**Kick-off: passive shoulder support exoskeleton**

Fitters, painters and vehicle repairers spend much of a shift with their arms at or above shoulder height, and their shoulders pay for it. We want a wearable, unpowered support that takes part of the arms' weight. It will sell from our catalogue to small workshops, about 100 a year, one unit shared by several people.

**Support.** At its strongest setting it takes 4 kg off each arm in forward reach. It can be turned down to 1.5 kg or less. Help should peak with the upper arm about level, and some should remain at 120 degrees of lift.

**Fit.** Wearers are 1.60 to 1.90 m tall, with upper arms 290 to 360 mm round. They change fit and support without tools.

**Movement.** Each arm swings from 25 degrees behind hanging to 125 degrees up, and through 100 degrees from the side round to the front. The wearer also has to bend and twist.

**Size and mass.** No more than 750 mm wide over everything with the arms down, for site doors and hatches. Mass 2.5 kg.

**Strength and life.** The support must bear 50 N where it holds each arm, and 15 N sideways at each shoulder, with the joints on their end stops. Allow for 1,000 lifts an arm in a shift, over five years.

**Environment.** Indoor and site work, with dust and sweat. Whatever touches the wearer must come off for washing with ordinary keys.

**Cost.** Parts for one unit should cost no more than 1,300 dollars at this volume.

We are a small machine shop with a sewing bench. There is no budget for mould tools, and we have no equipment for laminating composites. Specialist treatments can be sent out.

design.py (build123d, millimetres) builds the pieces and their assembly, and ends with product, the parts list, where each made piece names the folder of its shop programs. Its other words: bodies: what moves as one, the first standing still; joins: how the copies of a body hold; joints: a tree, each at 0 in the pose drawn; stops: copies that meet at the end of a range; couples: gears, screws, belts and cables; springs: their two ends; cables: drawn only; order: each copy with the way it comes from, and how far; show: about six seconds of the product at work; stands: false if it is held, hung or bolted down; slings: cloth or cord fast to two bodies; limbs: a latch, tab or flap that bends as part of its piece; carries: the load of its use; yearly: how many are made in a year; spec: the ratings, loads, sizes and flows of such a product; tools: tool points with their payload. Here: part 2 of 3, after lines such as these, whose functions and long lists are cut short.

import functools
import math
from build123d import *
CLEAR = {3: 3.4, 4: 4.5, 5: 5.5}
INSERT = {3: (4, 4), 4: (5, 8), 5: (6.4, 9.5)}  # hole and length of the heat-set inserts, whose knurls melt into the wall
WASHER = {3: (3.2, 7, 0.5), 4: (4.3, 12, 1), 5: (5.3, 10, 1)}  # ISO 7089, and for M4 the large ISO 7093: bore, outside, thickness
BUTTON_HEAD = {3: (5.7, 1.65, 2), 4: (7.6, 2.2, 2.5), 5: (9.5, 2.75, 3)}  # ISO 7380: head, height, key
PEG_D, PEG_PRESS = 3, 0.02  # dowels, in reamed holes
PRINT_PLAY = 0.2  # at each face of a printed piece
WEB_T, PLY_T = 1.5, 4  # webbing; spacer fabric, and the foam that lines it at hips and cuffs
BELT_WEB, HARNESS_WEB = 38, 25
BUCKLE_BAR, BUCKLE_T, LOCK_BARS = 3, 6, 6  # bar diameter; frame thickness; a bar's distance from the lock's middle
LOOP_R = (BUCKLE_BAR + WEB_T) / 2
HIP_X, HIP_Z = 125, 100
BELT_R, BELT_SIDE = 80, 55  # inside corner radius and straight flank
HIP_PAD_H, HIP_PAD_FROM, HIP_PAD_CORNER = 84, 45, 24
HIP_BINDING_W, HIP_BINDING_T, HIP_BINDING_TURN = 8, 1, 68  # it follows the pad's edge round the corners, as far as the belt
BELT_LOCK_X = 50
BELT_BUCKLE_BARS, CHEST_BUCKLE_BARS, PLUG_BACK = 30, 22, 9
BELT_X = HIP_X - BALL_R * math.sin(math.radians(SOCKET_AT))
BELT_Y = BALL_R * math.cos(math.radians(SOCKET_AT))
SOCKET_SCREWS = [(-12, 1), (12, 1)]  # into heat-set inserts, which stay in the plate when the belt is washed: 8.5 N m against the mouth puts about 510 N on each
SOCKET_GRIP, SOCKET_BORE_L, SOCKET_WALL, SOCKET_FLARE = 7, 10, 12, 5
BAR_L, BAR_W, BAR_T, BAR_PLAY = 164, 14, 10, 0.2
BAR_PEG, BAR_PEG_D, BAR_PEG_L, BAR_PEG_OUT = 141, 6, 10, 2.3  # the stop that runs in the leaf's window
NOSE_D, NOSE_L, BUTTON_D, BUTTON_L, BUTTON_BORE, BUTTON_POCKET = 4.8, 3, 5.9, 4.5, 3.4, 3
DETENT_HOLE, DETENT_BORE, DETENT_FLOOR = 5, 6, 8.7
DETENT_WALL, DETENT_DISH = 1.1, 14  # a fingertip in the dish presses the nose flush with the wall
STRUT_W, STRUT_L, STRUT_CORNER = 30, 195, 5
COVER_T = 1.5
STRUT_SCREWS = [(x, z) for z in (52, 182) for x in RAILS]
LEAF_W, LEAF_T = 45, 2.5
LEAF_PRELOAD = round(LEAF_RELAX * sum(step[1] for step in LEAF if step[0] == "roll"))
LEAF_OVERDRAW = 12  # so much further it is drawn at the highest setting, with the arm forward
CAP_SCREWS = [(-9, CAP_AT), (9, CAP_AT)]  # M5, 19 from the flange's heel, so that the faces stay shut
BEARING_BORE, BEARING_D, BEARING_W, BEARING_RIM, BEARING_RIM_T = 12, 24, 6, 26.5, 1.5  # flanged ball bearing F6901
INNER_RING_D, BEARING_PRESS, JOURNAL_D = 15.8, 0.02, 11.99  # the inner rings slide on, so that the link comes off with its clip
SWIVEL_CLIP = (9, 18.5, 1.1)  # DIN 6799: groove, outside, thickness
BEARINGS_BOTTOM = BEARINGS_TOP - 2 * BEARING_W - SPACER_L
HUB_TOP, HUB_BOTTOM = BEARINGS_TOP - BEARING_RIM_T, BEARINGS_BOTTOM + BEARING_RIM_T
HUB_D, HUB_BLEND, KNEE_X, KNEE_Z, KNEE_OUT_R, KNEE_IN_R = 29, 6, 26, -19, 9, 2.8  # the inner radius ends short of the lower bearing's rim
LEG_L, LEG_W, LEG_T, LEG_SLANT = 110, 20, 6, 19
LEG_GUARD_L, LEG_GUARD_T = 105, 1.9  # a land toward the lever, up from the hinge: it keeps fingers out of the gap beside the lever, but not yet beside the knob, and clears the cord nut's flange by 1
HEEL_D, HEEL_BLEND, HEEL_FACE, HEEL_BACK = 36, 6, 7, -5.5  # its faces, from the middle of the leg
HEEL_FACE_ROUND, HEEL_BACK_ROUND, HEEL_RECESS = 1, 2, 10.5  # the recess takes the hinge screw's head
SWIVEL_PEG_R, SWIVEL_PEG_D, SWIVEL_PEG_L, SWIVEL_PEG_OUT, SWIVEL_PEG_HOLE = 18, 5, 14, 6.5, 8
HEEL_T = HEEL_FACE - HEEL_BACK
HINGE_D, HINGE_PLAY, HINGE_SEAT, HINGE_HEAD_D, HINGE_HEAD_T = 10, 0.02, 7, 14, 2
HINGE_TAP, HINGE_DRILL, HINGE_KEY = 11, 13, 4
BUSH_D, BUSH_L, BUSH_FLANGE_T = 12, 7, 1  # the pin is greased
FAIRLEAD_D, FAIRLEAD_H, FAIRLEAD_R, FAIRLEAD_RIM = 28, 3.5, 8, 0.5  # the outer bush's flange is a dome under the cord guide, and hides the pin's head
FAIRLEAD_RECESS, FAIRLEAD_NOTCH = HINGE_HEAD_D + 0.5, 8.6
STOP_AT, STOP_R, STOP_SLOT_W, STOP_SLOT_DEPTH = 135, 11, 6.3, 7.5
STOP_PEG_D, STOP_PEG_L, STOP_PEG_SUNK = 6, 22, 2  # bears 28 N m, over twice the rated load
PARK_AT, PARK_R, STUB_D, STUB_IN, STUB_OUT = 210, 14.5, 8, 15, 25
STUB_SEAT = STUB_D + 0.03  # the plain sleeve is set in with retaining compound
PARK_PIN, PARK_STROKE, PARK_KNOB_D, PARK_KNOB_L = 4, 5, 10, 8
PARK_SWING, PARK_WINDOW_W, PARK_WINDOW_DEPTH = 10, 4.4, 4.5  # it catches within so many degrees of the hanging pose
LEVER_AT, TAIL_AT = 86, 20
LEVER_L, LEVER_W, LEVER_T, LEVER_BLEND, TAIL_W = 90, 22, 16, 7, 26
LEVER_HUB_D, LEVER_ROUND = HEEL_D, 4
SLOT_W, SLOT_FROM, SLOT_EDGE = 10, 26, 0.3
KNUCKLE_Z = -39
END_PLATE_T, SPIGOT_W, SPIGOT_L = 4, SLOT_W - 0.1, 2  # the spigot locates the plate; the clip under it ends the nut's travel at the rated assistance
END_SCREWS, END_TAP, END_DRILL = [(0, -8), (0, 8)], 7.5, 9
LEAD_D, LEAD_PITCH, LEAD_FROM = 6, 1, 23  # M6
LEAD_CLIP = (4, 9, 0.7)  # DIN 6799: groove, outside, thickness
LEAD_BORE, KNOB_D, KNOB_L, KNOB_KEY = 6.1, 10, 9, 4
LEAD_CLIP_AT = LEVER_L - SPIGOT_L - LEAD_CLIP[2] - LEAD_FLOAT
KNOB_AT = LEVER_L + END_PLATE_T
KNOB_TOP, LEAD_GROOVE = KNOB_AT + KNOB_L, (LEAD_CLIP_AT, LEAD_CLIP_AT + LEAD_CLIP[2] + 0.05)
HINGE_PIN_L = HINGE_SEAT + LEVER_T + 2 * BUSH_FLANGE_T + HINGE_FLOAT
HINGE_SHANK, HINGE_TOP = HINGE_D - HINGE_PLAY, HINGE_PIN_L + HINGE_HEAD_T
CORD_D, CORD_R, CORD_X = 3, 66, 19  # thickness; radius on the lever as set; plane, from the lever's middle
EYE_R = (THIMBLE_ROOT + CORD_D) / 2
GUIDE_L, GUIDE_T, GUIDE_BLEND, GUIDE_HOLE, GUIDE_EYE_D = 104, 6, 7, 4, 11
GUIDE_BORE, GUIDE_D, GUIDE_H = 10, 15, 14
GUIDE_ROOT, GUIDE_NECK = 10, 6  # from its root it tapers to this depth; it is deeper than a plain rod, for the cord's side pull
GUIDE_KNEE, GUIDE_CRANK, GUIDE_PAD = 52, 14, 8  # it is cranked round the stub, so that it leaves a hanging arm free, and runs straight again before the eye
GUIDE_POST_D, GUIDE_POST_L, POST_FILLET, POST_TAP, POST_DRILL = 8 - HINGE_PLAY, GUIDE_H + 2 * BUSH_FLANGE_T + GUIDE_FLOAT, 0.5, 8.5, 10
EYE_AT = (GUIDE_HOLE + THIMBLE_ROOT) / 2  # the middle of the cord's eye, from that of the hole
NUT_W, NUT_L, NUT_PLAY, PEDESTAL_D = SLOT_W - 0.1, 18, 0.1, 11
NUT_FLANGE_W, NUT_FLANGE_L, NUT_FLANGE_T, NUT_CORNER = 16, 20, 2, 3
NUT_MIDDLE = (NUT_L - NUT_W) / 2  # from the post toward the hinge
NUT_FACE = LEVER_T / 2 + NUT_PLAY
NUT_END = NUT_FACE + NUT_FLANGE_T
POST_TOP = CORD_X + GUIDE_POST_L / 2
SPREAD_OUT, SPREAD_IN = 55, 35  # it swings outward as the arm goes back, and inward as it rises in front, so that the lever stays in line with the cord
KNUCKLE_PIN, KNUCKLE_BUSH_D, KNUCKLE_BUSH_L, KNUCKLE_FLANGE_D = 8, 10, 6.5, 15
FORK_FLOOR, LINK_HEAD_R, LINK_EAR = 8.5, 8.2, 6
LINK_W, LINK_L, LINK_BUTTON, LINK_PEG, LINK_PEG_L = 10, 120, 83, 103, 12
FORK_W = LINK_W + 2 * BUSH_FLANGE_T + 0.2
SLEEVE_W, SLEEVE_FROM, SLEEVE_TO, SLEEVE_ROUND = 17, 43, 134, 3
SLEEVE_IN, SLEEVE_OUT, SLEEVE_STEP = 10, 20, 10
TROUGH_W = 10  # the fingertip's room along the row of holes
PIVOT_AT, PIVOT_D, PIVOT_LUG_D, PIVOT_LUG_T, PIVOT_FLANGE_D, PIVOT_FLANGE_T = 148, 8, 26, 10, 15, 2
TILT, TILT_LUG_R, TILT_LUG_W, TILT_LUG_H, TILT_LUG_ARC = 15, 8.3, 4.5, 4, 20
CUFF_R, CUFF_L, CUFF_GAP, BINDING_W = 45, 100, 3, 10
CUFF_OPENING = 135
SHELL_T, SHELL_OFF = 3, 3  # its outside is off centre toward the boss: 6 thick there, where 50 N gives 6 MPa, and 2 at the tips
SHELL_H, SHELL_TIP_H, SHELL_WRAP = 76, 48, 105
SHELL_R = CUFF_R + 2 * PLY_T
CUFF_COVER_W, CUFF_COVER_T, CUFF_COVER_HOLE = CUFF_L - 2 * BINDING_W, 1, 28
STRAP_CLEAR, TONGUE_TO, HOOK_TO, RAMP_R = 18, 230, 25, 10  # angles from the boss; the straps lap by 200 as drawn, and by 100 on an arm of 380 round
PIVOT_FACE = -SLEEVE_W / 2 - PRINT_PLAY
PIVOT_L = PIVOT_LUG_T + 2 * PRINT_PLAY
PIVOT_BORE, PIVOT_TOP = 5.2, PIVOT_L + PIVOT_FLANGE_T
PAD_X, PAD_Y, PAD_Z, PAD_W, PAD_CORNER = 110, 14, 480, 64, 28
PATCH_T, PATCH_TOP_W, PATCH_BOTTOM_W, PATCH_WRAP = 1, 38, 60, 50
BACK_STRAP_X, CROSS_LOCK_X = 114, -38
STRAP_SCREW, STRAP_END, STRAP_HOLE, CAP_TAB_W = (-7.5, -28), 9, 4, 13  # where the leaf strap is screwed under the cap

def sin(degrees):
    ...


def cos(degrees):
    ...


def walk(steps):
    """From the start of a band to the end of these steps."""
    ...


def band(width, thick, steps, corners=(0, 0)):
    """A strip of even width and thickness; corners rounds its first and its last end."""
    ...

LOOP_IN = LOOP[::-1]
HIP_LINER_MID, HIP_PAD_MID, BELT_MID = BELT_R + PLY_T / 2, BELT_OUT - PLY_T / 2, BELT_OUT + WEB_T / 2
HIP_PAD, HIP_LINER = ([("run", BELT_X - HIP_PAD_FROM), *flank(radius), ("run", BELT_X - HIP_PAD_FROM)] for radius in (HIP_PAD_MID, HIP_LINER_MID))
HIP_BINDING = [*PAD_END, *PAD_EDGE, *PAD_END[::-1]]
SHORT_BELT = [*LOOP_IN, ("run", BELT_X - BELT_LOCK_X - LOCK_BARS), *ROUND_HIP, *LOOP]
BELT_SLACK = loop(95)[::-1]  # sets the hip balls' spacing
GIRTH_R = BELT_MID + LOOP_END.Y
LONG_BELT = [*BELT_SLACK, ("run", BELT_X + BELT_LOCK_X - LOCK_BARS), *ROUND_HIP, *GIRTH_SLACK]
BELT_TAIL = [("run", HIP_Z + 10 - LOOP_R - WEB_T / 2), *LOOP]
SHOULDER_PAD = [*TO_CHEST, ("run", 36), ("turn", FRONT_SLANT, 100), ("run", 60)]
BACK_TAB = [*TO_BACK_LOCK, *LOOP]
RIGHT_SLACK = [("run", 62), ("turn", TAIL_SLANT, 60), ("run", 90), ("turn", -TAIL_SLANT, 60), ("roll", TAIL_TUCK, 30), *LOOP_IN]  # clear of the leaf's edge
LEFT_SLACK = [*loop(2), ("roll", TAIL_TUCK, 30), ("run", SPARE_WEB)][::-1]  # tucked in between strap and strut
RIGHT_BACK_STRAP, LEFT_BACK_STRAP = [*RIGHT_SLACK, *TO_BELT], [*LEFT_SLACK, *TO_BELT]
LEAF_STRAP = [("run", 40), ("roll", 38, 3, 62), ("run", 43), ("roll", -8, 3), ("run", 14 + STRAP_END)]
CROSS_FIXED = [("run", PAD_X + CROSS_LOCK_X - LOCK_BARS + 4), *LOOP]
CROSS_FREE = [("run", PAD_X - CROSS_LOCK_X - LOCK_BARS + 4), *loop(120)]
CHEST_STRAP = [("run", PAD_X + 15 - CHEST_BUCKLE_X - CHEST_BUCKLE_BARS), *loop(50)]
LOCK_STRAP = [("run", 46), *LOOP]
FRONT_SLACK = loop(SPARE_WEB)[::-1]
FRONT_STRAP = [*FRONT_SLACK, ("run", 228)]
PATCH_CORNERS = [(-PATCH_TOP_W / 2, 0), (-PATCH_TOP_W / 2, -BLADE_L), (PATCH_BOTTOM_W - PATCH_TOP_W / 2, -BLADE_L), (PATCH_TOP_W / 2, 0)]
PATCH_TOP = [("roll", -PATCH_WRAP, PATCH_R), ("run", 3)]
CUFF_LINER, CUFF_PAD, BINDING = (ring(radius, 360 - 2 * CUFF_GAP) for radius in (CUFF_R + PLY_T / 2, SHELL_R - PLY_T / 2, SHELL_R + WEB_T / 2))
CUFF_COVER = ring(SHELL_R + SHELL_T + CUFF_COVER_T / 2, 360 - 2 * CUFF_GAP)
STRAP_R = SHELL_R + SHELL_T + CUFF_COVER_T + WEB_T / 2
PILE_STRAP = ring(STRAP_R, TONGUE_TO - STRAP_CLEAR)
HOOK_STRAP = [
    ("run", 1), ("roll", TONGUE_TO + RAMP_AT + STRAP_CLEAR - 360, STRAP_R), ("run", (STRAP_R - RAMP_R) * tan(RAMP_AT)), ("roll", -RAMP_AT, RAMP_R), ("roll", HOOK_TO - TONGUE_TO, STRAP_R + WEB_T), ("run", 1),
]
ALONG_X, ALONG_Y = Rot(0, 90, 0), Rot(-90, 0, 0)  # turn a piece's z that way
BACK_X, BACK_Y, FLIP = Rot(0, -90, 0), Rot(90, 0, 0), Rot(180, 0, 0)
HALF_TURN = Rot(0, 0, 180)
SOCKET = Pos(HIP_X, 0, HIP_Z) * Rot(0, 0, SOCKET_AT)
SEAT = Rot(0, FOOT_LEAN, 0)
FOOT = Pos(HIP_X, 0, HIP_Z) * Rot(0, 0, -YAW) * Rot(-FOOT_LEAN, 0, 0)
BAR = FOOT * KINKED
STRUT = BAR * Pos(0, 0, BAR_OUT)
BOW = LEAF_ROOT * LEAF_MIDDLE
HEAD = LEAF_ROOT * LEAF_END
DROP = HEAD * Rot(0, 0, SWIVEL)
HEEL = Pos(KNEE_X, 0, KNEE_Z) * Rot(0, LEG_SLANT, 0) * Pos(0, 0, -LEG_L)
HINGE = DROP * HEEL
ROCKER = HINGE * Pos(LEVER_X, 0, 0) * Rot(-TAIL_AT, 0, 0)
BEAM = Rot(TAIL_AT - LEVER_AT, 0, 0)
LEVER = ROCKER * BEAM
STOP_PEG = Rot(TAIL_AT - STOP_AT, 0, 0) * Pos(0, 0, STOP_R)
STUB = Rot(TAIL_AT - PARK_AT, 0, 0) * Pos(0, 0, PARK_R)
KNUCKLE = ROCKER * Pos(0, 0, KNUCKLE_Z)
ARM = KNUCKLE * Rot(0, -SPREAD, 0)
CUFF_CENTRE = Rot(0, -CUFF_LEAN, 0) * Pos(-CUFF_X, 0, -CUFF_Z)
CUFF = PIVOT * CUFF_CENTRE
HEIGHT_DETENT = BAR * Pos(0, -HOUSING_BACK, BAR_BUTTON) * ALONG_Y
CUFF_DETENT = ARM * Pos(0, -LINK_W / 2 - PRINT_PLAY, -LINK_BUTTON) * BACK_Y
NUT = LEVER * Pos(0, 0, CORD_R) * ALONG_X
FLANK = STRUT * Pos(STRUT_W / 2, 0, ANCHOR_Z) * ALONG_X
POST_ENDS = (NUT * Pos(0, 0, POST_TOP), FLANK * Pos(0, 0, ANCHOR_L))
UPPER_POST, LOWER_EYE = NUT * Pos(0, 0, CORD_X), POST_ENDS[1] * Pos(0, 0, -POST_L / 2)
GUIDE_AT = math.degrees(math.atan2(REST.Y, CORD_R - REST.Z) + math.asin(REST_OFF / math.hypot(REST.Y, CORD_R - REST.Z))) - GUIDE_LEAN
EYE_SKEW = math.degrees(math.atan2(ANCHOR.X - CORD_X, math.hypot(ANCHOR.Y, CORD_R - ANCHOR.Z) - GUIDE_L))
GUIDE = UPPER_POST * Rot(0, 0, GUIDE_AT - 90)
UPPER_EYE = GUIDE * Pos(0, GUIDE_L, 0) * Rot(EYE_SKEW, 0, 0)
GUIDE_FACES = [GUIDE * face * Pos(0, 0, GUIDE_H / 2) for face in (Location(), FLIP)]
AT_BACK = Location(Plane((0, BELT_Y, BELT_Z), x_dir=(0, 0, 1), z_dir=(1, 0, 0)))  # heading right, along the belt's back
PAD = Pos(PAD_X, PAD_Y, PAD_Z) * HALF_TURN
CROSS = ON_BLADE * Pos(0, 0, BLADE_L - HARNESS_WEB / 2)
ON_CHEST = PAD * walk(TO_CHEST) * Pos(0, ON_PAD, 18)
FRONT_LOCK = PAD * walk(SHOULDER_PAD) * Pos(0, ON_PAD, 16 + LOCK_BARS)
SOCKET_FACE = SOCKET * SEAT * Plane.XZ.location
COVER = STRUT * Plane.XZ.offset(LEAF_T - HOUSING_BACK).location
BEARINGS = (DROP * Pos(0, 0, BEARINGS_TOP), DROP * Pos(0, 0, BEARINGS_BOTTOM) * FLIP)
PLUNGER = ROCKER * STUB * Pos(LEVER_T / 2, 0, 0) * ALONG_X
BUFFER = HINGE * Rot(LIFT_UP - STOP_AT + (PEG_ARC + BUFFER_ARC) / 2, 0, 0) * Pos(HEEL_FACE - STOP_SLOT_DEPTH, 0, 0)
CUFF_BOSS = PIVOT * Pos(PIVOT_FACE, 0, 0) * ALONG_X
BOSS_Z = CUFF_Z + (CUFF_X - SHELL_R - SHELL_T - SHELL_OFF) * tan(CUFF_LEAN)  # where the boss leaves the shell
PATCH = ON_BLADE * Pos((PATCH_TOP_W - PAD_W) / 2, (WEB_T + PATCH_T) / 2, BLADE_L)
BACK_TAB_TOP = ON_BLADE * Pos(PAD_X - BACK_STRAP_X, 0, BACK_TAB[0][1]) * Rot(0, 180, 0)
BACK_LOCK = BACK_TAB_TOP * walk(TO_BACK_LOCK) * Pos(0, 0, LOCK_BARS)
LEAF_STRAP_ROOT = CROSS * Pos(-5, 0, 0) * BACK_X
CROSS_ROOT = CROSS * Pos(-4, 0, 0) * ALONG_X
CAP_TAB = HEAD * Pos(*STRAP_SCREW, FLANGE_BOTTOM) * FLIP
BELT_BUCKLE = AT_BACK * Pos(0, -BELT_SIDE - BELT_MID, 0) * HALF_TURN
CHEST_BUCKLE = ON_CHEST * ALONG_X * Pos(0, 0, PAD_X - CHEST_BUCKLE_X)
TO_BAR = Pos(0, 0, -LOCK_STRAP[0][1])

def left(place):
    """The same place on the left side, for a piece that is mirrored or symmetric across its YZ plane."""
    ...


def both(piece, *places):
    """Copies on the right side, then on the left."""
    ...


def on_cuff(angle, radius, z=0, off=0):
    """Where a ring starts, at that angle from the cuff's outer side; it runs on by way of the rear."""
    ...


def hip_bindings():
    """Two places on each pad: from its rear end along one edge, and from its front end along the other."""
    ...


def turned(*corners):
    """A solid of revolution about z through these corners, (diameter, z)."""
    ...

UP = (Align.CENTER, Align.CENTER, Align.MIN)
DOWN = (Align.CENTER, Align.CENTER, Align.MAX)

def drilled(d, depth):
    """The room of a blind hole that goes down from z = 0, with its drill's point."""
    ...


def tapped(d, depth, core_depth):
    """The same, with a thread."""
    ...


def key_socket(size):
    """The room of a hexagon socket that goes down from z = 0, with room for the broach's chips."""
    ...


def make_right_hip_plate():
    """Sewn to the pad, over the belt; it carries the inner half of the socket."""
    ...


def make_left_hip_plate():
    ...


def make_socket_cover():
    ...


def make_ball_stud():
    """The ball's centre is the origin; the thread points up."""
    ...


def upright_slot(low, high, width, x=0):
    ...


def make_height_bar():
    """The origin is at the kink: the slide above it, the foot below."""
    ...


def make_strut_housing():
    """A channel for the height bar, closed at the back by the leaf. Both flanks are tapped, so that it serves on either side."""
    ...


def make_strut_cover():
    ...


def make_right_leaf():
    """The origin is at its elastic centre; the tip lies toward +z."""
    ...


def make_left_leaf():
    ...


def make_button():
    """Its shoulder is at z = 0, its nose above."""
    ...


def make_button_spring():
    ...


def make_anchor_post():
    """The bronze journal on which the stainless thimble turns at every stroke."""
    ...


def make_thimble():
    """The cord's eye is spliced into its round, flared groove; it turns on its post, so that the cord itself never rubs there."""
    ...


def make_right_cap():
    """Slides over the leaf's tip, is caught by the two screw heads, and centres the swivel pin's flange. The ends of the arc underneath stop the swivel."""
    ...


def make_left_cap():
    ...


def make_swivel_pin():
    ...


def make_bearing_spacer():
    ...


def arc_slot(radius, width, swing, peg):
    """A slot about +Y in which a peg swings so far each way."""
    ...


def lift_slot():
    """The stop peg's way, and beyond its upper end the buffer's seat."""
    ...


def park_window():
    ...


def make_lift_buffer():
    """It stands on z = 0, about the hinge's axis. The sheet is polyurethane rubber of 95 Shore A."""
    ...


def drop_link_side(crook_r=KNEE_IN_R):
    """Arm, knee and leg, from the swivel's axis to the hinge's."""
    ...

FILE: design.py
def eye_outline(d, blend):
    """A round end of the drop link, with a stub of its shank along +Y."""
    with BuildSketch() as outline:
        Circle(d / 2)
        Rectangle(LEG_W, d / 2 + 2, align=(Align.CENTER, Align.MIN))
        fillet(outline.vertices().filter_by_position(Axis.Y, 1, d / 2), blend)
    return outline.sketch


def heel_disc():
    with BuildPart() as disc:
        with Locations((0, 0, HEEL_BACK)):
            Cylinder(HEEL_D / 2, HEEL_T, rotation=(0, 0, 90), align=UP)
        fillet(disc.edges().sort_by(Axis.Z)[0], HEEL_BACK_ROUND)
        fillet(disc.edges().sort_by(Axis.Z)[-1], HEEL_FACE_ROUND)
    return disc.part


@functools.cache
def make_right_drop_link():
    """The origin is on the swivel's axis. The slanted leg brings the cord near that axis: it turns the swivel with 3.4 N m onto its rear stop, and a reaching arm feels about 1.9."""
    heel = Plane(HEEL * Plane.YZ.location)
    with BuildPart() as link:
        with BuildSketch(Plane.XZ):
            add(drop_link_side())
        extrude(amount=LEG_W / 2, both=True)
        with BuildSketch(Plane.XY.offset(HUB_BOTTOM)):
            add(eye_outline(HUB_D, HUB_BLEND), rotation=-90)
        extrude(amount=HUB_TOP - HUB_BOTTOM)
        with BuildSketch(heel.offset(-LEG_T / 2)):
            add(eye_outline(HEEL_D, HEEL_BLEND))
        extrude(amount=LEG_T)
        with BuildSketch(heel.offset(LEG_T / 2)):
            Rectangle(LEG_W, LEG_GUARD_L, align=(Align.CENTER, Align.MIN))
        extrude(amount=LEG_GUARD_T)
        add(heel * heel_disc())
        for slot, depth in ((lift_slot(), STOP_SLOT_DEPTH), (park_window(), PARK_WINDOW_DEPTH)):
            with BuildSketch(heel.offset(HEEL_FACE)):
                add(slot)
            extrude(amount=-depth, mode=Mode.SUBTRACT)
        with Locations(heel.offset(HEEL_FACE)):
            CounterBoreHole(CLEAR[5] / 2, HINGE_D / 2, HINGE_SEAT, HEEL_T)
        with Locations(heel.offset(-LEG_T / 2)):
            Cylinder(HEEL_RECESS / 2, LEG_T, align=DOWN, mode=Mode.SUBTRACT)
        Hole((BEARING_D - BEARING_PRESS) / 2, -HUB_BOTTOM)
        with Locations((SWIVEL_PEG_R, 0, HUB_TOP)):
            add(drilled(SWIVEL_PEG_D - PEG_PRESS, SWIVEL_PEG_HOLE + 0.5), mode=Mode.SUBTRACT)
    return link.part


def make_left_drop_link():
    return mirror(make_right_drop_link(), Plane.XZ)


# Lifting hinge and lever

HINGE_PIN_CORNERS = [
    (0, 0), (HINGE_SHANK - 1, 0), (HINGE_SHANK, 0.5), (HINGE_SHANK, HINGE_PIN_L), (HINGE_HEAD_D, HINGE_PIN_L), (HINGE_HEAD_D, HINGE_TOP - 1), (HINGE_HEAD_D - 2, HINGE_TOP), (0, HINGE_TOP),
]


def make_hinge_pin():
    with BuildPart() as pin:
        add(turned(*HINGE_PIN_CORNERS))
        add(FLIP * tapped(5, HINGE_TAP, HINGE_DRILL), mode=Mode.SUBTRACT)
        add(Pos(0, 0, HINGE_TOP) * key_socket(HINGE_KEY), mode=Mode.SUBTRACT)
    return pin.part


def bush_corners(bore, outside, length, flange):
    """The flange stands on z = 0; the body is pressed in below."""
    return [(bore, -length), (outside - 0.6, -length), (outside, -length + 0.5), (outside, 0), (flange, 0), (flange, BUSH_FLANGE_T), (bore + 0.6, BUSH_FLANGE_T), (bore, BUSH_FLANGE_T - 0.3)]


HINGE_BUSH_CORNERS = bush_corners(HINGE_D + 0.1, BUSH_D + 0.06, BUSH_L, HINGE_HEAD_D)  # each bore closes by its press
FAIRLEAD_CROWN = FAIRLEAD_D - 2 * math.sqrt(FAIRLEAD_R**2 - (FAIRLEAD_R - FAIRLEAD_H + FAIRLEAD_RIM) ** 2)  # the diameter at which the dome begins
FAIRLEAD_CORNERS = [*HINGE_BUSH_CORNERS[:4], (FAIRLEAD_D, 0), (FAIRLEAD_D, FAIRLEAD_RIM), (FAIRLEAD_CROWN, FAIRLEAD_H), (FAIRLEAD_RECESS, FAIRLEAD_H), (FAIRLEAD_RECESS, BUSH_FLANGE_T), *HINGE_BUSH_CORNERS[-2:]]


def make_hinge_bush():
    return turned(*HINGE_BUSH_CORNERS)


def make_fairlead():
    """The hinge's outer bush. The notch, toward +y, goes round the stub."""
    section = [(d / 2, z) for d, z in FAIRLEAD_CORNERS]
    rim, crown = section[5:7]
    with BuildPart() as fairlead:
        with BuildSketch(Plane.XZ):
            with BuildLine():
                Polyline(*section[6:], *section[:6])
                RadiusArc(crown, rim, FAIRLEAD_R)
            make_face()
        revolve(axis=Axis.Z)
        with Locations((0, PARK_R)):
            Hole(FAIRLEAD_NOTCH / 2)
    return fairlead.part


def lever_outline():
    """Hub, beam and tail, seen along the hinge."""
    with BuildSketch() as outline:
        Circle(LEVER_HUB_D / 2)
        Rectangle(TAIL_W, LEVER_T / 2 - KNUCKLE_Z, align=(Align.CENTER, Align.MAX))
        with Locations(Rot(0, 0, TAIL_AT - LEVER_AT)):
            Rectangle(LEVER_W, LEVER_L, align=(Align.CENTER, Align.MIN))
        fillet([v for v in outline.vertices() if abs(Vector(v).length - LEVER_HUB_D / 2) < 0.01], LEVER_BLEND)
    return outline.sketch


def lever_slot():
    """The cord nut's way, open at the tip."""
    return Rot(0, 0, TAIL_AT - LEVER_AT) * upright_slot(SLOT_FROM - SLOT_W / 2, LEVER_L + SLOT_W, SLOT_W)


@functools.cache
def make_lever():
    """The origin is on the hinge, which runs along x; the tail points down."""
    with BuildPart() as lever:
        with BuildSketch(Plane.YZ):
            add(lever_outline())
        extrude(amount=LEVER_T / 2, both=True)
        tip = lever.faces().sort_by(Axis((0, 0, 0), Plane(BEAM).z_dir))[-1]
        fillet(lever.faces().filter_by(Axis.X).edges() - tip.edges(), LEVER_ROUND)
        with BuildSketch(Plane.YZ):
            add(lever_slot())
        extrude(amount=LEVER_T, both=True, mode=Mode.SUBTRACT)
        chamfer([edge for edge in lever.edges(Select.NEW) if abs(edge.center().X) > LEVER_T / 2 - 0.01], SLOT_EDGE)
        with BuildSketch(Plane.XZ):
            with Locations((0, KNUCKLE_Z)):
                Rectangle(2 * LEVER_T, LEVER_T, align=(Align.CENTER, Align.MAX))
                Circle(LEVER_T / 2, mode=Mode.SUBTRACT)
        extrude(amount=2 * LEVER_W, both=True, mode=Mode.SUBTRACT)
        with Locations((0, 0, KNUCKLE_Z)):
            Box(2 * LEVER_T, FORK_W, 2 * FORK_FLOOR, mode=Mode.SUBTRACT)
            with Locations(ALONG_Y):
                Hole(KNUCKLE_BUSH_D / 2, TAIL_W)
        for place, d in ((Location(), BUSH_D), (STOP_PEG, STOP_PEG_D - PEG_PRESS), (STUB, STUB_SEAT)):
            with Locations(place * ALONG_X):
                Hole(d / 2, LEVER_T)
        with Locations(BEAM * Pos(0, 0, LEVER_L)):
            with Locations(*END_SCREWS):
                add(tapped(3, END_TAP, END_DRILL), mode=Mode.SUBTRACT)
    return lever.part


def make_end_plate():
    """Ties the lever's two cheeks together, and bears the lead screw."""
    with BuildPart() as plate:
        with BuildSketch():
            RectangleRounded(LEVER_T, LEVER_W, LEVER_ROUND)
        extrude(amount=END_PLATE_T)
        Box(LEVER_T, SPIGOT_W, SPIGOT_L, align=DOWN)
        Hole(LEAD_BORE / 2)
        with Locations(*END_SCREWS):
            Hole(CLEAR[3] / 2)
    return plate.part

LEAD_SCREW_CORNERS = [
    (0, LEAD_FROM), (LEAD_D - 1.4, LEAD_FROM), (LEAD_D, LEAD_FROM + 0.7), (LEAD_D, LEAD_GROOVE[0]), (LEAD_CLIP[0], LEAD_GROOVE[0]), (LEAD_CLIP[0], LEAD_GROOVE[1]),
    (LEAD_D, LEAD_GROOVE[1]), (LEAD_D, KNOB_AT), (KNOB_D - 1, KNOB_AT), (KNOB_D, KNOB_AT + 0.5), (KNOB_D, KNOB_TOP - 0.8), (KNOB_D - 1.6, KNOB_TOP), (0, KNOB_TOP),
]


def make_lead_screw():
    """Heights are from the hinge. The knurled knob turns by hand with the arm raised; with the leaf drawn it takes a key."""
    with BuildPart() as screw:
        add(turned(*LEAD_SCREW_CORNERS))
        add(Pos(0, 0, KNOB_TOP) * key_socket(KNOB_KEY), mode=Mode.SUBTRACT)
    return screw.part


def nut_flange():
    with BuildSketch() as flange:
        with Locations((0, NUT_MIDDLE)):
            RectangleRounded(NUT_FLANGE_W, NUT_FLANGE_L, NUT_CORNER)
    return flange.sketch


def nut_waist():
    return upright_slot(NUT_MIDDLE - NUT_L / 2, NUT_MIDDLE + NUT_L / 2, NUT_W)


def make_cord_nut():
    """Slides in the lever's slot, along y; the cord guide swings on its post."""
    with BuildPart() as nut:
        with BuildSketch():
            add(nut_waist())
        extrude(amount=NUT_FACE, both=True)
        with BuildSketch(Plane.XY.offset(NUT_FACE), Plane.XY.offset(-NUT_END)):
            add(nut_flange())
        extrude(amount=NUT_FLANGE_T)
        with Locations((0, 0, NUT_END)):
            Cylinder(PEDESTAL_D / 2, POST_TOP - GUIDE_POST_L - NUT_END, align=UP)
        with Locations((0, 0, POST_TOP)):
            Cylinder(GUIDE_POST_D / 2, GUIDE_POST_L, align=DOWN)
            fillet(nut.edges(Select.LAST).sort_by(Axis.Z)[0], POST_FILLET)
            chamfer(nut.edges().sort_by(Axis.Z)[-1], 0.3)
            add(tapped(4, POST_TAP, POST_DRILL), mode=Mode.SUBTRACT)
        with Locations(ALONG_Y):
            Hole(LEAD_D / 2)
    return nut.part


def guide_outline():
    """Barrel and cranked shank, seen along the post."""
    middle = [(0, 0), (GUIDE_CRANK, GUIDE_KNEE), (0, GUIDE_L - GUIDE_PAD), (0, GUIDE_L + GUIDE_EYE_D / 2)]
    with BuildSketch() as outline:
        Circle(GUIDE_D / 2)
        Polygon(*[(x + side * GUIDE_T / 2, y) for side in (1, -1) for x, y in middle[::side]], align=None)
        fillet(outline.vertices().filter_by_position(Axis.Y, 1, GUIDE_L), GUIDE_BLEND)
    return outline.sketch


def guide_side():
    """Barrel, taper and eye, seen through the eye."""
    edge = [(-GUIDE_D, GUIDE_H / 2), (GUIDE_ROOT, GUIDE_H / 2), (GUIDE_L, GUIDE_NECK / 2)]
    with BuildSketch() as outline:
        Polygon(*[(y, -side * z) for side in (1, -1) for y, z in edge[::side]], align=None)
        with Locations((GUIDE_L, 0)):
            Circle(GUIDE_EYE_D / 2)
        fillet(outline.vertices().filter_by_position(Axis.X, GUIDE_KNEE, GUIDE_L), GUIDE_BLEND)
    return outline.sketch


@functools.cache
def make_cord_guide():
    """The origin is in the middle of its bore; the cord leaves toward +y, and the stub lies toward -x. Turned over, it serves on the left."""
    with BuildPart() as guide:
        extrude(guide_outline(), amount=GUIDE_H / 2, both=True)
        extrude(Plane.YZ * guide_side(), amount=GUIDE_CRANK + GUIDE_T, both=True, mode=Mode.INTERSECT)
        with BuildSketch(Plane.XY):
            with Locations((0, GUIDE_L)):
                Rectangle(GUIDE_T, (GUIDE_HOLE + GUIDE_T) / 2, align=(Align.CENTER, Align.MAX))
            with Locations((0, GUIDE_L - (GUIDE_HOLE + GUIDE_T) / 2)):
                Circle(GUIDE_T / 2, mode=Mode.SUBTRACT)
        revolve(axis=Axis((0, GUIDE_L, 0), (1, 0, 0)), mode=Mode.SUBTRACT)
        Hole(GUIDE_BORE / 2)
    return guide.part


# Arm link and cuff


@functools.cache
def make_right_arm_link():
    """The origin is on the knuckle. Two ears on its head meet the fork's floor and end the swing."""
    reach = math.hypot(LINK_EAR, FORK_FLOOR)
    lead, half = math.degrees(math.atan(LINK_EAR / FORK_FLOOR)), math.degrees(math.acos(LINK_HEAD_R / reach))
    with BuildPart() as link:
        with BuildSketch(Plane.XZ) as side:
            Circle(LINK_HEAD_R)
            with Locations(Rot(0, 0, lead + SPREAD_IN), Rot(0, 0, -lead - SPREAD_OUT)):
                Polygon((0, 0), (LINK_HEAD_R * sin(half), LINK_HEAD_R * cos(half)), (0, reach), (-LINK_HEAD_R * sin(half), LINK_HEAD_R * cos(half)), align=None)
            Rectangle(LINK_W, LINK_L, align=(Align.CENTER, Align.MAX))
            fillet([v for v in side.vertices() if abs(abs(v.X) - LINK_W / 2) < 0.01 and -LINK_HEAD_R < v.Y < 0], 6)
            chamfer(side.vertices().sort_by(Axis.Y)[:2], 1)
        extrude(amount=LINK_W / 2, both=True)
        with Locations(BACK_Y):
            Hole((KNUCKLE_PIN - PEG_PRESS) / 2)
            with Locations((0, -LINK_PEG)):
                Hole((PEG_D - PEG_PRESS) / 2)
            with Locations((0, -LINK_BUTTON, LINK_W / 2 + PRINT_PLAY)):
                Hole(DETENT_BORE / 2, DETENT_FLOOR)
    return link.part


def make_left_arm_link():
    return mirror(make_right_arm_link(), Plane.YZ)


@functools.cache
def make_right_sleeve():
    """Heights are from the knuckle, with the button in the third hole."""
    inner = Plane.YZ.offset(-SLEEVE_W / 2).shift_origin((-SLEEVE_W / 2, 0, -PIVOT_AT))
    with BuildPart() as sleeve:
        with BuildSketch(Plane.XY.offset(-SLEEVE_FROM)):
            RectangleRounded(SLEEVE_W, SLEEVE_W, SLEEVE_ROUND)
        extrude(amount=SLEEVE_FROM - SLEEVE_TO)
        chamfer(sleeve.faces().sort_by(Axis.Z)[0].edges() + sleeve.faces().sort_by(Axis.Z)[-1].edges(), 0.8)
        with BuildSketch(inner):
            Circle(PIVOT_LUG_D / 2)
            with Locations((0, PIVOT_LUG_D / 2)):
                Trapezoid(PIVOT_LUG_D - 4, PIVOT_LUG_D / 2, 70)
        extrude(amount=PIVOT_LUG_T)
        with BuildSketch(Plane.XY.offset(-SLEEVE_FROM)):
            Rectangle(LINK_W + 2 * PRINT_PLAY, LINK_W + 2 * PRINT_PLAY)
        extrude(amount=SLEEVE_FROM - LINK_L - SLEEVE_IN - 1, mode=Mode.SUBTRACT)
        chamfer(sleeve.faces().sort_by(Axis.Z)[-1].inner_wires()[0].edges(), 0.5)
        with Locations(*[Pos(0, -SLEEVE_W / 2, out - LINK_BUTTON) * BACK_Y for out in range(-SLEEVE_IN, SLEEVE_OUT + 1, SLEEVE_STEP)]):
            Hole(NOSE_D / 2 + PRINT_PLAY, SLEEVE_W / 2)
        with BuildSketch(Plane.XZ.offset(LINK_W / 2 + PRINT_PLAY + DETENT_WALL)):
            with Locations((0, (SLEEVE_OUT - SLEEVE_IN) / 2 - LINK_BUTTON)):
                SlotOverall(SLEEVE_IN + SLEEVE_OUT + DETENT_DISH, TROUGH_W, rotation=90)
        extrude(amount=SLEEVE_W, mode=Mode.SUBTRACT)
        with BuildSketch(Plane.XZ):
            with Locations((0, (SLEEVE_OUT - SLEEVE_IN) / 2 - LINK_PEG)):
                SlotOverall(SLEEVE_IN + SLEEVE_OUT + PEG_D, PEG_D + 2 * PRINT_PLAY, rotation=90)
        extrude(amount=-SLEEVE_W, mode=Mode.SUBTRACT)
        with BuildSketch(inner):
            add(arc_slot(TILT_LUG_R, TILT_LUG_W + 2 * PRINT_PLAY, TILT + TILT_LUG_ARC, TILT_LUG_W), rotation=180)
        extrude(amount=TILT_LUG_H + 0.5, mode=Mode.SUBTRACT)
        with Locations(inner):
            Hole(PIVOT_D / 2 + PRINT_PLAY, SLEEVE_W)
    return sleeve.part


def make_left_sleeve():
    return mirror(make_right_sleeve(), Plane.YZ)


CUFF_BUSH_CORNERS = [
    (PIVOT_BORE, 0), (PIVOT_D - 0.6, 0), (PIVOT_D, 0.3), (PIVOT_D, PIVOT_L), (PIVOT_FLANGE_D, PIVOT_L), (PIVOT_FLANGE_D, PIVOT_TOP - 0.6), (PIVOT_FLANGE_D - 1.2, PIVOT_TOP), (PIVOT_BORE, PIVOT_TOP),
]


def make_cuff_bush():
    return turned(*CUFF_BUSH_CORNERS)


def make_cuff_shell():
    """The origin is the middle of the cuff; its boss looks toward +x. It lies between pad and cover, and nothing is sewn to it."""
    outside = SHELL_R + SHELL_T
    boss = Plane(CUFF_CENTRE.inverse() * Plane.YZ.offset(PIVOT_FACE).location)
    with BuildPart() as shell:
        with BuildSketch(Plane.XZ) as side:
            tip, back = outside * cos(SHELL_WRAP), outside + SHELL_OFF + 1
            Polygon((tip, -SHELL_TIP_H / 2), (back, -SHELL_H / 2), (back, SHELL_H / 2), (tip, SHELL_TIP_H / 2), align=None)
            fillet(side.vertices().sort_by(Axis.X)[:2], 12)
        extrude(amount=outside + 1, both=True)
        with Locations((SHELL_OFF, 0, 0)):
            Cylinder(outside, CUFF_L, rotation=(0, 0, 180), mode=Mode.INTERSECT)
        with BuildSketch(boss):
            Circle(PIVOT_LUG_D / 2)
        extrude(amount=-PIVOT_LUG_D / 2 - 4, taper=-5)
        Cylinder(SHELL_R, CUFF_L, rotation=(0, 0, 180), mode=Mode.SUBTRACT)
        with Locations(boss):
            Hole(INSERT[5][0] / 2, PIVOT_LUG_D)
        with BuildSketch(boss):
            add(arc_slot(TILT_LUG_R, TILT_LUG_W, TILT_LUG_ARC, TILT_LUG_W), rotation=180)
        extrude(amount=TILT_LUG_H)
    return shell.part


# Pads and webbing


def make_hip_pad():
    return band(HIP_PAD_H, PLY_T, HIP_PAD, (HIP_PAD_CORNER, HIP_PAD_CORNER))


def make_hip_liner():
    return band(HIP_PAD_H, PLY_T, HIP_LINER, (HIP_PAD_CORNER, HIP_PAD_CORNER))


def make_hip_binding():
    """The outer fold of the tape that binds the pad's edge"""
    return band(HIP_BINDING_W, HIP_BINDING_T, HIP_BINDING)


def make_short_belt():
    return band(BELT_WEB, WEB_T, SHORT_BELT)


def make_long_belt():
    return band(BELT_WEB, WEB_T, LONG_BELT)


def make_belt_tail():
    """The grip on the belt's loose end."""
    return band(HARNESS_WEB, WEB_T, BELT_TAIL)


@functools.cache
def make_right_shoulder_pad():
    return band(PAD_W, PLY_T, SHOULDER_PAD, (PAD_CORNER, PAD_CORNER))


def make_left_shoulder_pad():
    return mirror(make_right_shoulder_pad(), Plane.YZ)


@functools.cache
def make_right_patch():
    """Covers the place where the straps meet on the shoulder pad; its outer edge is straight."""
    with BuildPart() as patch:
        with BuildSketch(Plane.XZ):
            Polygon(*PATCH_CORNERS, align=None)
        extrude(amount=PATCH_T / 2, both=True)
        add(band(PATCH_TOP_W, PATCH_T, PATCH_TOP))
    return patch.part


def make_left_patch():
    return mirror(make_right_patch(), Plane.YZ)


def make_back_tab():
    """Holds the ladder lock by which the back strap follows the strut's height."""
    return band(HARNESS_WEB, WEB_T, BACK_TAB)


def make_right_back_strap():
    return band(HARNESS_WEB, WEB_T, RIGHT_BACK_STRAP)


def make_left_back_strap():
    return mirror(band(HARNESS_WEB, WEB_T, LEFT_BACK_STRAP), Plane.YZ)


@functools.cache
def make_right_leaf_strap():
    with BuildPart() as strap:
        add(band(HARNESS_WEB, WEB_T, LEAF_STRAP))
        with Locations(walk(LEAF_STRAP) * Pos(0, 0, -STRAP_END) * ALONG_Y):
            Hole(STRAP_HOLE / 2, WEB_T)
    return strap.part


def make_left_leaf_strap():
    return mirror(make_right_leaf_strap(), Plane.YZ)


def make_short_cross_strap():
    return band(HARNESS_WEB, WEB_T, CROSS_FIXED)


def make_long_cross_strap():
    return band(HARNESS_WEB, WEB_T, CROSS_FREE)


def make_chest_strap():
    return band(HARNESS_WEB, WEB_T, CHEST_STRAP)


def make_lock_strap():
    return band(HARNESS_WEB, WEB_T, LOCK_STRAP)


def make_front_strap():
    return band(HARNESS_WEB, WEB_T, FRONT_STRAP)


def make_cuff_pad():
    return band(CUFF_L, PLY_T, CUFF_PAD)


def make_cuff_liner():
    return band(CUFF_L, PLY_T, CUFF_LINER)


def make_cuff_binding():
    return band(BINDING_W, WEB_T, BINDING)


TO_BOSS = [("run", 1), ("roll", CUFF_GAP - CUFF_OPENING, CUFF_COVER[1][2])]
POCKET = on_cuff(CUFF_OPENING - CUFF_GAP, CUFF_COVER[1][2], off=SHELL_OFF)


@functools.cache
def make_right_cuff_cover():
    """Sewn to the pad beyond the shell's tips, it makes a pocket for the shell, whose boss comes through it."""
    with BuildPart() as cover:
        add(band(CUFF_COVER_W, CUFF_COVER_T, CUFF_COVER))
        with Locations(walk(TO_BOSS) * Pos(-BOSS_Z, 0, 0) * ALONG_Y):
            Hole(CUFF_COVER_HOLE / 2, SHELL_T + SHELL_OFF)
    return cover.part


def make_left_cuff_cover():
    return mirror(make_right_cuff_cover(), Plane.YZ)


def make_pile_strap():
    """Sewn to the cover as far as the opening, across which it runs on as a tongue."""
    return band(BELT_WEB, WEB_T, PILE_STRAP)


def make_hook_strap():
    """Sewn to the cover's rear, it climbs onto the tongue and closes on the pile."""
    return band(BELT_WEB, WEB_T, HOOK_STRAP)


# Bought


def buckle(web, bars, body):
    """A moulded frame with a round bar at each end and a body of that length between; it lies like a band."""
    with BuildPart() as frame:
        with Locations((0, LOOP_R, 0)):
            with Locations((-web / 2 - 2.25, 0, 0), (web / 2 + 2.25, 0, 0)):
                Box(3.5, BUCKLE_T, 2 * bars + 12)
            fillet(frame.edges().filter_by(Axis.X), 2)
            Box(web + 2, BUCKLE_T, body)
            with Locations((0, 0, -bars), (0, 0, bars)):
                Cylinder(BUCKLE_BAR / 2, web + 2, rotation=(0, 90, 0))
    return frame.part


def ladder_lock(web):
    return buckle(web, LOCK_BARS, 4)


def side_release(web, bars):
    with BuildPart() as clip:
        add(buckle(web, bars, 2 * bars - 10))
        with BuildSketch(Plane.XZ.offset(WEB_T / 2)):
            RectangleRounded(web + 4, 2 * bars - 12, 4)
        extrude(amount=-BUCKLE_T - 3)
        with BuildSketch(Plane.XZ):
            with Locations((-web / 2 - 4, 0), (web / 2 + 4, 0)):
                Ellipse(web / 6, bars / 3)
        extrude(amount=2 * BUCKLE_T, both=True, mode=Mode.SUBTRACT)
        with Locations((0, LOOP_R + 1.5, 0)):
            Box(2 * web, BUCKLE_T - 1, bars, mode=Mode.SUBTRACT)
    return clip.part


def tongue(bars):
    return 2 * (bars - PLUG_BACK - 1)


def buckle_half(web, bars, plug):
    play = 0 if plug else PRINT_PLAY
    with BuildPart() as half:
        add(side_release(web, bars))
        split(bisect_by=Plane.XY.offset(PLUG_BACK - bars), keep=Keep.BOTTOM if plug else Keep.TOP)
        with Locations((0, LOOP_R + 1.5, PLUG_BACK - bars)):
            Box(web - 4 + 2 * play, BUCKLE_T - 2 + 2 * play, tongue(bars) + play, align=UP, mode=Mode.ADD if plug else Mode.SUBTRACT)
    return half.part


def button_screw(d, length):
    head, high, key = BUTTON_HEAD[d]
    with BuildPart() as screw:
        with BuildSketch(Plane.XZ):
            with BuildLine():
                Polyline((0.4 * d, high), (0, high), (0, -length), (0.38 * d, -length), (d / 2, 0.12 * d - length), (d / 2, 0), (head / 2, 0), (head / 2, 0.15 * high))
                RadiusArc((0.4 * d, high), (head / 2, 0.15 * high), d)
            make_face()
        revolve(axis=Axis.Z)
        with BuildSketch(Plane.XY.offset(high)):
            RegularPolygon(key / 2, 6, major_radius=False)
        extrude(amount=-0.6 * high, mode=Mode.SUBTRACT)
    return screw.part


def tube(bore, outside, low, high):
    return turned((bore, low), (outside, low), (outside, high), (bore, high))


def washer(d):
    bore, outside, thick = WASHER[d]
    return tube(bore, outside, 0, thick)


def insert(d):
    return tube(d, INSERT[d][0], -INSERT[d][1], 0)


def dowel(d, length):
    return turned((0, 0), (0.8 * d, 0), (d, 0.1 * d), (d, length - 0.1 * d), (0.8 * d, length), (0, length))


def knuckle_bush():
    """Its bore closes by its press."""
    return turned(*bush_corners(KNUCKLE_PIN + 0.06, KNUCKLE_BUSH_D + 0.04, KNUCKLE_BUSH_L, KNUCKLE_FLANGE_D))


def e_clip(groove, outside, thick):
    with BuildPart() as clip:
        with BuildSketch():
            Circle(outside / 2)
            Circle(groove / 2, mode=Mode.SUBTRACT)
            Rectangle(outside, 0.82 * groove, align=(Align.MIN, Align.CENTER), mode=Mode.SUBTRACT)
        extrude(amount=thick)
    return clip.part


def inner_ring():
    bore, edge = BEARING_BORE, 0.3
    return turned((bore + 2 * edge, 0), (bore, -edge), (bore, edge - BEARING_W), (bore + 2 * edge, -BEARING_W), (INNER_RING_D, -BEARING_W), (INNER_RING_D, 0))


def outer_ring():
    """With its flange on top and its two seals."""
    seal, race = INNER_RING_D + 0.2, BEARING_D - 3
    return turned(
        (seal, -0.3), (seal, 0.3 - BEARING_W), (race, 0.3 - BEARING_W), (race, -BEARING_W), (BEARING_D, -BEARING_W), (BEARING_D, -BEARING_RIM_T),
        (BEARING_RIM, -BEARING_RIM_T), (BEARING_RIM, 0), (race, 0), (race, -0.3),
    )


def plunger_body():
    bore = PARK_PIN + 0.04
    return turned((bore, -STUB_IN), (STUB_D - 1, -STUB_IN), (STUB_D, 0.5 - STUB_IN), (STUB_D, STUB_OUT), (bore, STUB_OUT))


def plunger_pin():
    """Drawn back into its rest position. The knob's skirt covers the sleeve's end, so that the cord finds no gap."""
    tip, skirt, roof, bore = 0.2 - LEVER_T, STUB_OUT - 1, STUB_OUT + PARK_STROKE, STUB_D + 0.2
    top = skirt + PARK_KNOB_L
    return turned(
        (0, tip), (PARK_PIN - 1, tip), (PARK_PIN, tip + 0.5), (PARK_PIN, roof), (bore, roof), (bore, skirt), (PARK_KNOB_D - 1, skirt), (PARK_KNOB_D, skirt + 0.5), (PARK_KNOB_D, top - 1), (PARK_KNOB_D - 2, top), (0, top),
    )


def cord_eye():
    with BuildPart() as eye:
        Torus(EYE_R, CORD_D / 2)
    return eye.part


if __name__ == "__main__":
    assembly = Compound(children=[
        *both(make_hip_pad(), AT_BACK * Pos(0, HIP_PAD_MID, HIP_PAD_FROM)),  # Hip pad
        *both(make_hip_liner(), AT_BACK * Pos(0, HIP_LINER_MID, HIP_PAD_FROM)),  # Hip liner
        *[place * make_hip_binding() for place in hip_bindings()],  # Hip binding
        AT_BACK * Pos(0, BELT_MID, BELT_LOCK_X + LOCK_BARS) * walk(LOOP_IN).inverse() * make_short_belt(),  # Short belt-1
        left(AT_BACK * Pos(0, BELT_MID, LOCK_BARS - BELT_LOCK_X)) * walk(BELT_SLACK).inverse() * make_long_belt(),  # Long belt-1
        AT_BACK * Pos(0, BELT_MID, BELT_LOCK_X) * ladder_lock(BELT_WEB),  # Belt lock-1
        BELT_BUCKLE * buckle_half(BELT_WEB, BELT_BUCKLE_BARS, plug=False),  # Belt buckle-1
        BELT_BUCKLE * buckle_half(BELT_WEB, BELT_BUCKLE_BARS, plug=True),  # Belt plug-1
        Pos(-BELT_X - GIRTH_R - WEB_T, BELT_Y + BELT_SIDE / 2, HIP_Z + 10) * Rot(0, 0, 90) * Rot(0, 180, 0) * make_belt_tail(),  # Belt tail-1
        SOCKET * make_right_hip_plate(),  # Right hip plate-1
        left(SOCKET) * make_left_hip_plate(),  # Left hip plate-1
        *both(insert(4), *[SOCKET_FACE * Pos(*at) for at in SOCKET_SCREWS]),  # Socket insert
        *both(make_socket_cover(), SOCKET * SEAT),  # Socket cover
        *both(button_screw(4, 16), *[SOCKET_FACE * Pos(*at, SOCKET_GRIP) for at in SOCKET_SCREWS]),  # Socket screw
        *both(make_ball_stud(), FOOT),  # Ball stud
        *both(make_height_bar(), BAR),  # Height bar
        *both(dowel(BAR_PEG_D, BAR_PEG_L), BAR * Pos(0, -BAR_T / 2 - BAR_PEG_OUT, BAR_PEG) * ALONG_Y),  # Height peg
        *both(make_button(), HEIGHT_DETENT, CUFF_DETENT),  # Button
        *both(make_button_spring(), *[place * Pos(0, 0, -DETENT_FLOOR) for place in (HEIGHT_DETENT, CUFF_DETENT)]),  # Button spring
        *both(make_strut_housing(), STRUT),  # Strut housing
        BOW * make_right_leaf(),  # Right leaf-1
        left(BOW) * make_left_leaf(),  # Left leaf-1
        *both(make_strut_cover(), COVER),  # Strut cover
        *both(button_screw(4, 12), *[COVER * Pos(*at, COVER_T) for at in STRUT_SCREWS]),  # Strut screw
        *both(make_anchor_post(), FLANK),  # Anchor post
        *both(button_screw(4, 16), POST_ENDS[1] * Pos(0, 0, WASHER[4][2])),  # Anchor screw
        HEAD * make_right_cap(),  # Right cap-1
        left(HEAD) * make_left_cap(),  # Left cap-1
        *both(make_swivel_pin(), HEAD),  # Swivel pin
        *both(washer(5), *[HEAD * Pos(*at, LEAF_T / 2) for at in CAP_SCREWS]),  # Cap washer
        *both(button_screw(5, 8), *[HEAD * Pos(*at, LEAF_T / 2 + WASHER[5][2]) for at in CAP_SCREWS]),  # Cap screw
        *both(inner_ring(), *BEARINGS),  # Bearing inner ring
        *both(outer_ring(), *BEARINGS),  # Bearing outer ring
        *both(make_bearing_spacer(), HEAD * Pos(0, 0, BEARINGS_BOTTOM + BEARING_W)),  # Bearing spacer
        *both(e_clip(*SWIVEL_CLIP), DROP * Pos(0, 0, BEARINGS_BOTTOM - SWIVEL_CLIP[2]) * Rot(0, 0, 90)),  # Swivel clip
        DROP * make_right_drop_link(),  # Right drop link-1
        left(DROP) * HALF_TURN * make_left_drop_link(),  # Left drop link-1

        *both(make_lift_buffer(), BUFFER * Plane.YZ.location),  # Lift buffer
        *both(dowel(SWIVEL_PEG_D, SWIVEL_PEG_L), DROP * Pos(SWIVEL_PEG_R, 0, HUB_TOP + SWIVEL_PEG_OUT - SWIVEL_PEG_L)),  # Swivel peg
        *both(make_hinge_pin(), HINGE * Pos(HEEL_FACE - HINGE_SEAT, 0, 0) * ALONG_X),  # Hinge pin
        *both(button_screw(5, 12), HINGE * Pos(-LEG_T / 2, 0, 0) * BACK_X),  # Hinge screw
        *both(make_lever(), ROCKER),  # Lever
        *both(make_hinge_bush(), ROCKER * BACK_X * Pos(0, 0, LEVER_T / 2)),  # Hinge bush
        *both(make_fairlead(), ROCKER * Rot(TAIL_AT - PARK_AT, 0, 0) * Plane.YZ.offset(LEVER_T / 2).location),  # Fairlead
        *both(dowel(STOP_PEG_D, STOP_PEG_L), ROCKER * STOP_PEG * Pos(LEVER_T / 2 - STOP_PEG_SUNK, 0, 0) * BACK_X),  # Lift peg
        *both(plunger_body(), PLUNGER),  # Parking plunger
        *both(plunger_pin(), PLUNGER),  # Parking pin
        *both(make_end_plate(), LEVER * Pos(0, 0, LEVER_L)),  # End plate
        *both(button_screw(3, 10), *[LEVER * Pos(*at, KNOB_AT) for at in END_SCREWS]),  # End screw
        *both(make_lead_screw(), LEVER),  # Lead screw
        *both(e_clip(*LEAD_CLIP), LEVER * Pos(0, 0, LEAD_CLIP_AT) * Rot(0, 0, 90)),  # Lead screw clip
        *both(make_cord_nut(), NUT * Rot(0, 0, -90)),  # Cord nut
        GUIDE * make_cord_guide(),  # Cord guide-1
        left(GUIDE) * Rot(0, 180, 0) * make_cord_guide(),  # Cord guide-2
        *both(knuckle_bush(), *GUIDE_FACES),  # Guide bush
        *both(make_thimble(), LOWER_EYE),  # Thimble
        *both(cord_eye(), UPPER_EYE * Pos(0, EYE_AT, 0), LOWER_EYE),  # Cord eye
        *both(washer(4), *POST_ENDS),  # Post washer
        *both(button_screw(4, 8), POST_ENDS[0] * Pos(0, 0, WASHER[4][2])),  # Post screw
        *both(knuckle_bush(), *[KNUCKLE * way * Pos(0, 0, -FORK_W / 2) for way in (ALONG_Y, BACK_Y)]),  # Knuckle bush
        *both(dowel(KNUCKLE_PIN, TAIL_W), ARM * ALONG_Y * Pos(0, 0, -TAIL_W / 2)),  # Knuckle pin
        ARM * make_right_arm_link(),  # Right arm link-1
        left(ARM) * make_left_arm_link(),  # Left arm link-1
        *both(dowel(PEG_D, LINK_PEG_L), ARM * Pos(0, 0.5 - LINK_W / 2, -LINK_PEG) * ALONG_Y),  # Sleeve peg
        ARM * make_right_sleeve(),  # Right sleeve-1
        left(ARM) * make_left_sleeve(),  # Left sleeve-1
        CUFF * make_cuff_shell(),  # Cuff shell-1
        left(CUFF) * HALF_TURN * make_cuff_shell(),  # Cuff shell-2
        *both(insert(5), CUFF_BOSS),  # Cuff insert
        *both(make_cuff_bush(), CUFF_BOSS),  # Cuff bush
        *both(button_screw(5, 20), CUFF_BOSS * Pos(0, 0, PIVOT_L + PIVOT_FLANGE_T)),  # Cuff screw
        *both(make_cuff_pad(), on_cuff(CUFF_OPENING - CUFF_GAP, CUFF_PAD[1][2])),  # Cuff pad
        *both(make_cuff_liner(), on_cuff(CUFF_OPENING - CUFF_GAP, CUFF_LINER[1][2])),  # Cuff liner
        *both(make_cuff_binding(), *[on_cuff(CUFF_OPENING - CUFF_GAP, BINDING[1][2], side * (CUFF_L - BINDING_W) / 2) for side in (-1, 1)]),  # Cuff binding
        POCKET * make_right_cuff_cover(),  # Right cuff cover-1
        left(POCKET) * make_left_cuff_cover(),  # Left cuff cover-1
        *both(make_pile_strap(), on_cuff(TONGUE_TO, STRAP_R, off=SHELL_OFF)),  # Pile strap
        *both(make_hook_strap(), on_cuff(-STRAP_CLEAR, STRAP_R, off=SHELL_OFF)),  # Hook strap
        PAD * make_right_shoulder_pad(),  # Right shoulder pad-1
        left(PAD) * make_left_shoulder_pad(),  # Left shoulder pad-1
        *both(make_back_tab(), BACK_TAB_TOP),  # Back tab
        *both(ladder_lock(HARNESS_WEB), BACK_LOCK),  # Back lock
        BACK_LOCK * Pos(0, 0, LOCK_BARS) * walk(RIGHT_SLACK).inverse() * make_right_back_strap(),  # Right back strap-1
        left(BACK_LOCK * Pos(0, 0, LOCK_BARS) * walk(LEFT_SLACK).inverse()) * make_left_back_strap(),  # Left back strap-1
        PATCH * make_right_patch(),  # Right patch-1
        left(PATCH) * make_left_patch(),  # Left patch-1
        LEAF_STRAP_ROOT * make_right_leaf_strap(),  # Right leaf strap-1
        left(LEAF_STRAP_ROOT) * make_left_leaf_strap(),  # Left leaf strap-1
        *both(insert(3), CAP_TAB),  # Cap insert
        *both(washer(3), CAP_TAB * Pos(0, 0, WEB_T)),  # Strap washer
        *both(button_screw(3, 6), CAP_TAB * Pos(0, 0, WEB_T + WASHER[3][2])),  # Strap screw
        CROSS_ROOT * make_long_cross_strap(),  # Long cross strap-1
        left(CROSS_ROOT) * make_short_cross_strap(),  # Short cross strap-1
        CROSS * ALONG_X * Pos(0, 0, PAD_X - CROSS_LOCK_X) * ladder_lock(HARNESS_WEB),  # Ladder lock-1
        ON_CHEST * Pos(-15, 0, 0) * ALONG_X * make_chest_strap(),  # Chest strap-1
        CHEST_BUCKLE * buckle_half(HARNESS_WEB, CHEST_BUCKLE_BARS, plug=False),  # Chest buckle-1
        CHEST_BUCKLE * buckle_half(HARNESS_WEB, CHEST_BUCKLE_BARS, plug=True),  # Chest plug-1
        *both(make_lock_strap(), FRONT_LOCK * Pos(0, 0, -LOCK_BARS) * TO_BAR),  # Lock strap
        CHEST_BUCKLE * Rot(0, 180, 0) * Pos(0, 0, -CHEST_BUCKLE_BARS) * TO_BAR * make_lock_strap(),  # Lock strap-3
        *both(ladder_lock(HARNESS_WEB), FRONT_LOCK),  # Ladder lock
        *both(make_front_strap(), FRONT_LOCK * Pos(0, 0, LOCK_BARS) * walk(FRONT_SLACK).inverse()),  # Front strap
    ])

SIDES = ("right", "left")
ALLOY, STAINLESS = "aluminium 6061-T6", "stainless steel 303"
SILVER, BLACK_METAL, BLACK_NYLON, BLACK_CLOTH = "aluminium", "#17181a paint", "#1d1e20 plastic", "#1b1c1c fabric"


def copy(piece, side, number=1, each=1):
    """The name of a copy: "side" in it stands for Right or Left; of shared pieces the right side's come first."""
    if piece.startswith("side"):
        return f"{side.title()}{piece[4:]}-1"
    return f"{piece}-{SIDES.index(side) * each + number}"


def copies(piece, side, each):
    return [copy(piece, side, number + 1, each) for number in range(each)]


def spot(side, place, *at):
    x, y, z = (place * Pos(*at)).position
    return [round(v, 4) for v in (x if side == "right" else -x, y, z)]


def way(side, place, *along):
    return [round(b - a, 4) for a, b in zip(spot(side, place, 0, 0, 0), spot(side, place, *along))]


def turn_axis(side, place, *along):
    """An axis about which both sides turn alike."""
    return [v if side == "right" else -v for v in way(side, place, *along)]


def made(name, material, finish, **more):
    return {name: {"folder": name.lower().replace(" ", "_"), "material": material, "finish": finish, **more}}


def handed(name, material, finish, **more):
    return made(f"Right {name}", material, finish, **more) | made(f"Left {name}", material, finish, **more)


def thread(male, d, pitch, start, end):
    return {"male": male, "d": d, "pitch": pitch, "from": list(start), "to": list(end)}


def on_tip(side):
    """What the leaf's tip carries."""
    single = [copy(piece, side) for piece in ("side cap", "Swivel pin", "Bearing spacer", "Swivel clip", "Cap insert", "Strap washer", "Strap screw")]
    return single + [name for piece in ("Cap washer", "Cap screw", "Bearing inner ring") for name in copies(piece, side, 2)]


def about(place, turn):
    return place * turn * place.inverse()


def moved_post(lift, swivel, leaf):
    return about(BOW, Rot(-leaf, 0, 0)) * about(HEAD, Rot(0, 0, swivel)) * about(ROCKER, Rot(lift, 0, 0)) * UPPER_POST


def free_cord(lift, swivel, leaf):
    """How far the guide has turned off the stub, and the cord from its hole to the anchor, as the guide sees it."""
    anchor = (moved_post(lift, swivel, leaf).inverse() * LOWER_EYE).position
    turn = min(0, math.degrees(math.atan2(anchor.Y, anchor.X)) - GUIDE_AT)
    return turn, anchor.rotate(Axis.Z, 90 - GUIDE_AT - turn) - Vector(0, GUIDE_L, 0)


def leaf_angle(lift, swivel):
    """How far the leaf is drawn beyond the arm-down pose, negative as it springs back: the cord keeps its length, until the leaf is spent."""
    span = lambda *angles: free_cord(*angles)[1].length
    return min(range(-LEAF_PRELOAD, LEAF_OVERDRAW), key=lambda leaf: abs(span(lift, swivel, leaf) - span(0, 0, 0)))


def cord_angles(lift, swivel):
    """How far the guide has turned on its post, and the eye in the guide, to follow the cord."""
    turn, span = free_cord(lift, swivel, leaf_angle(lift, swivel))
    return round(turn), round(math.degrees(math.asin(span.Z / span.length)) - EYE_SKEW)


def leaf_limb(side):
    """The leaf above its housing; it is free at the low end of its range."""
    return {
        "name": f"{side} leaf", "of": copy("side leaf", side), "box": [[-STRUT_W, -STRUT_W, 0], [STRUT_W, STRUT_L, STRUT_L]], "at": spot(side, BOW, 0, 0, 0), "axis": turn_axis(side, BOW, -1, 0, 0),
        "range": [-LEAF_PRELOAD, LEAF_OVERDRAW], "with": on_tip(side),
    }
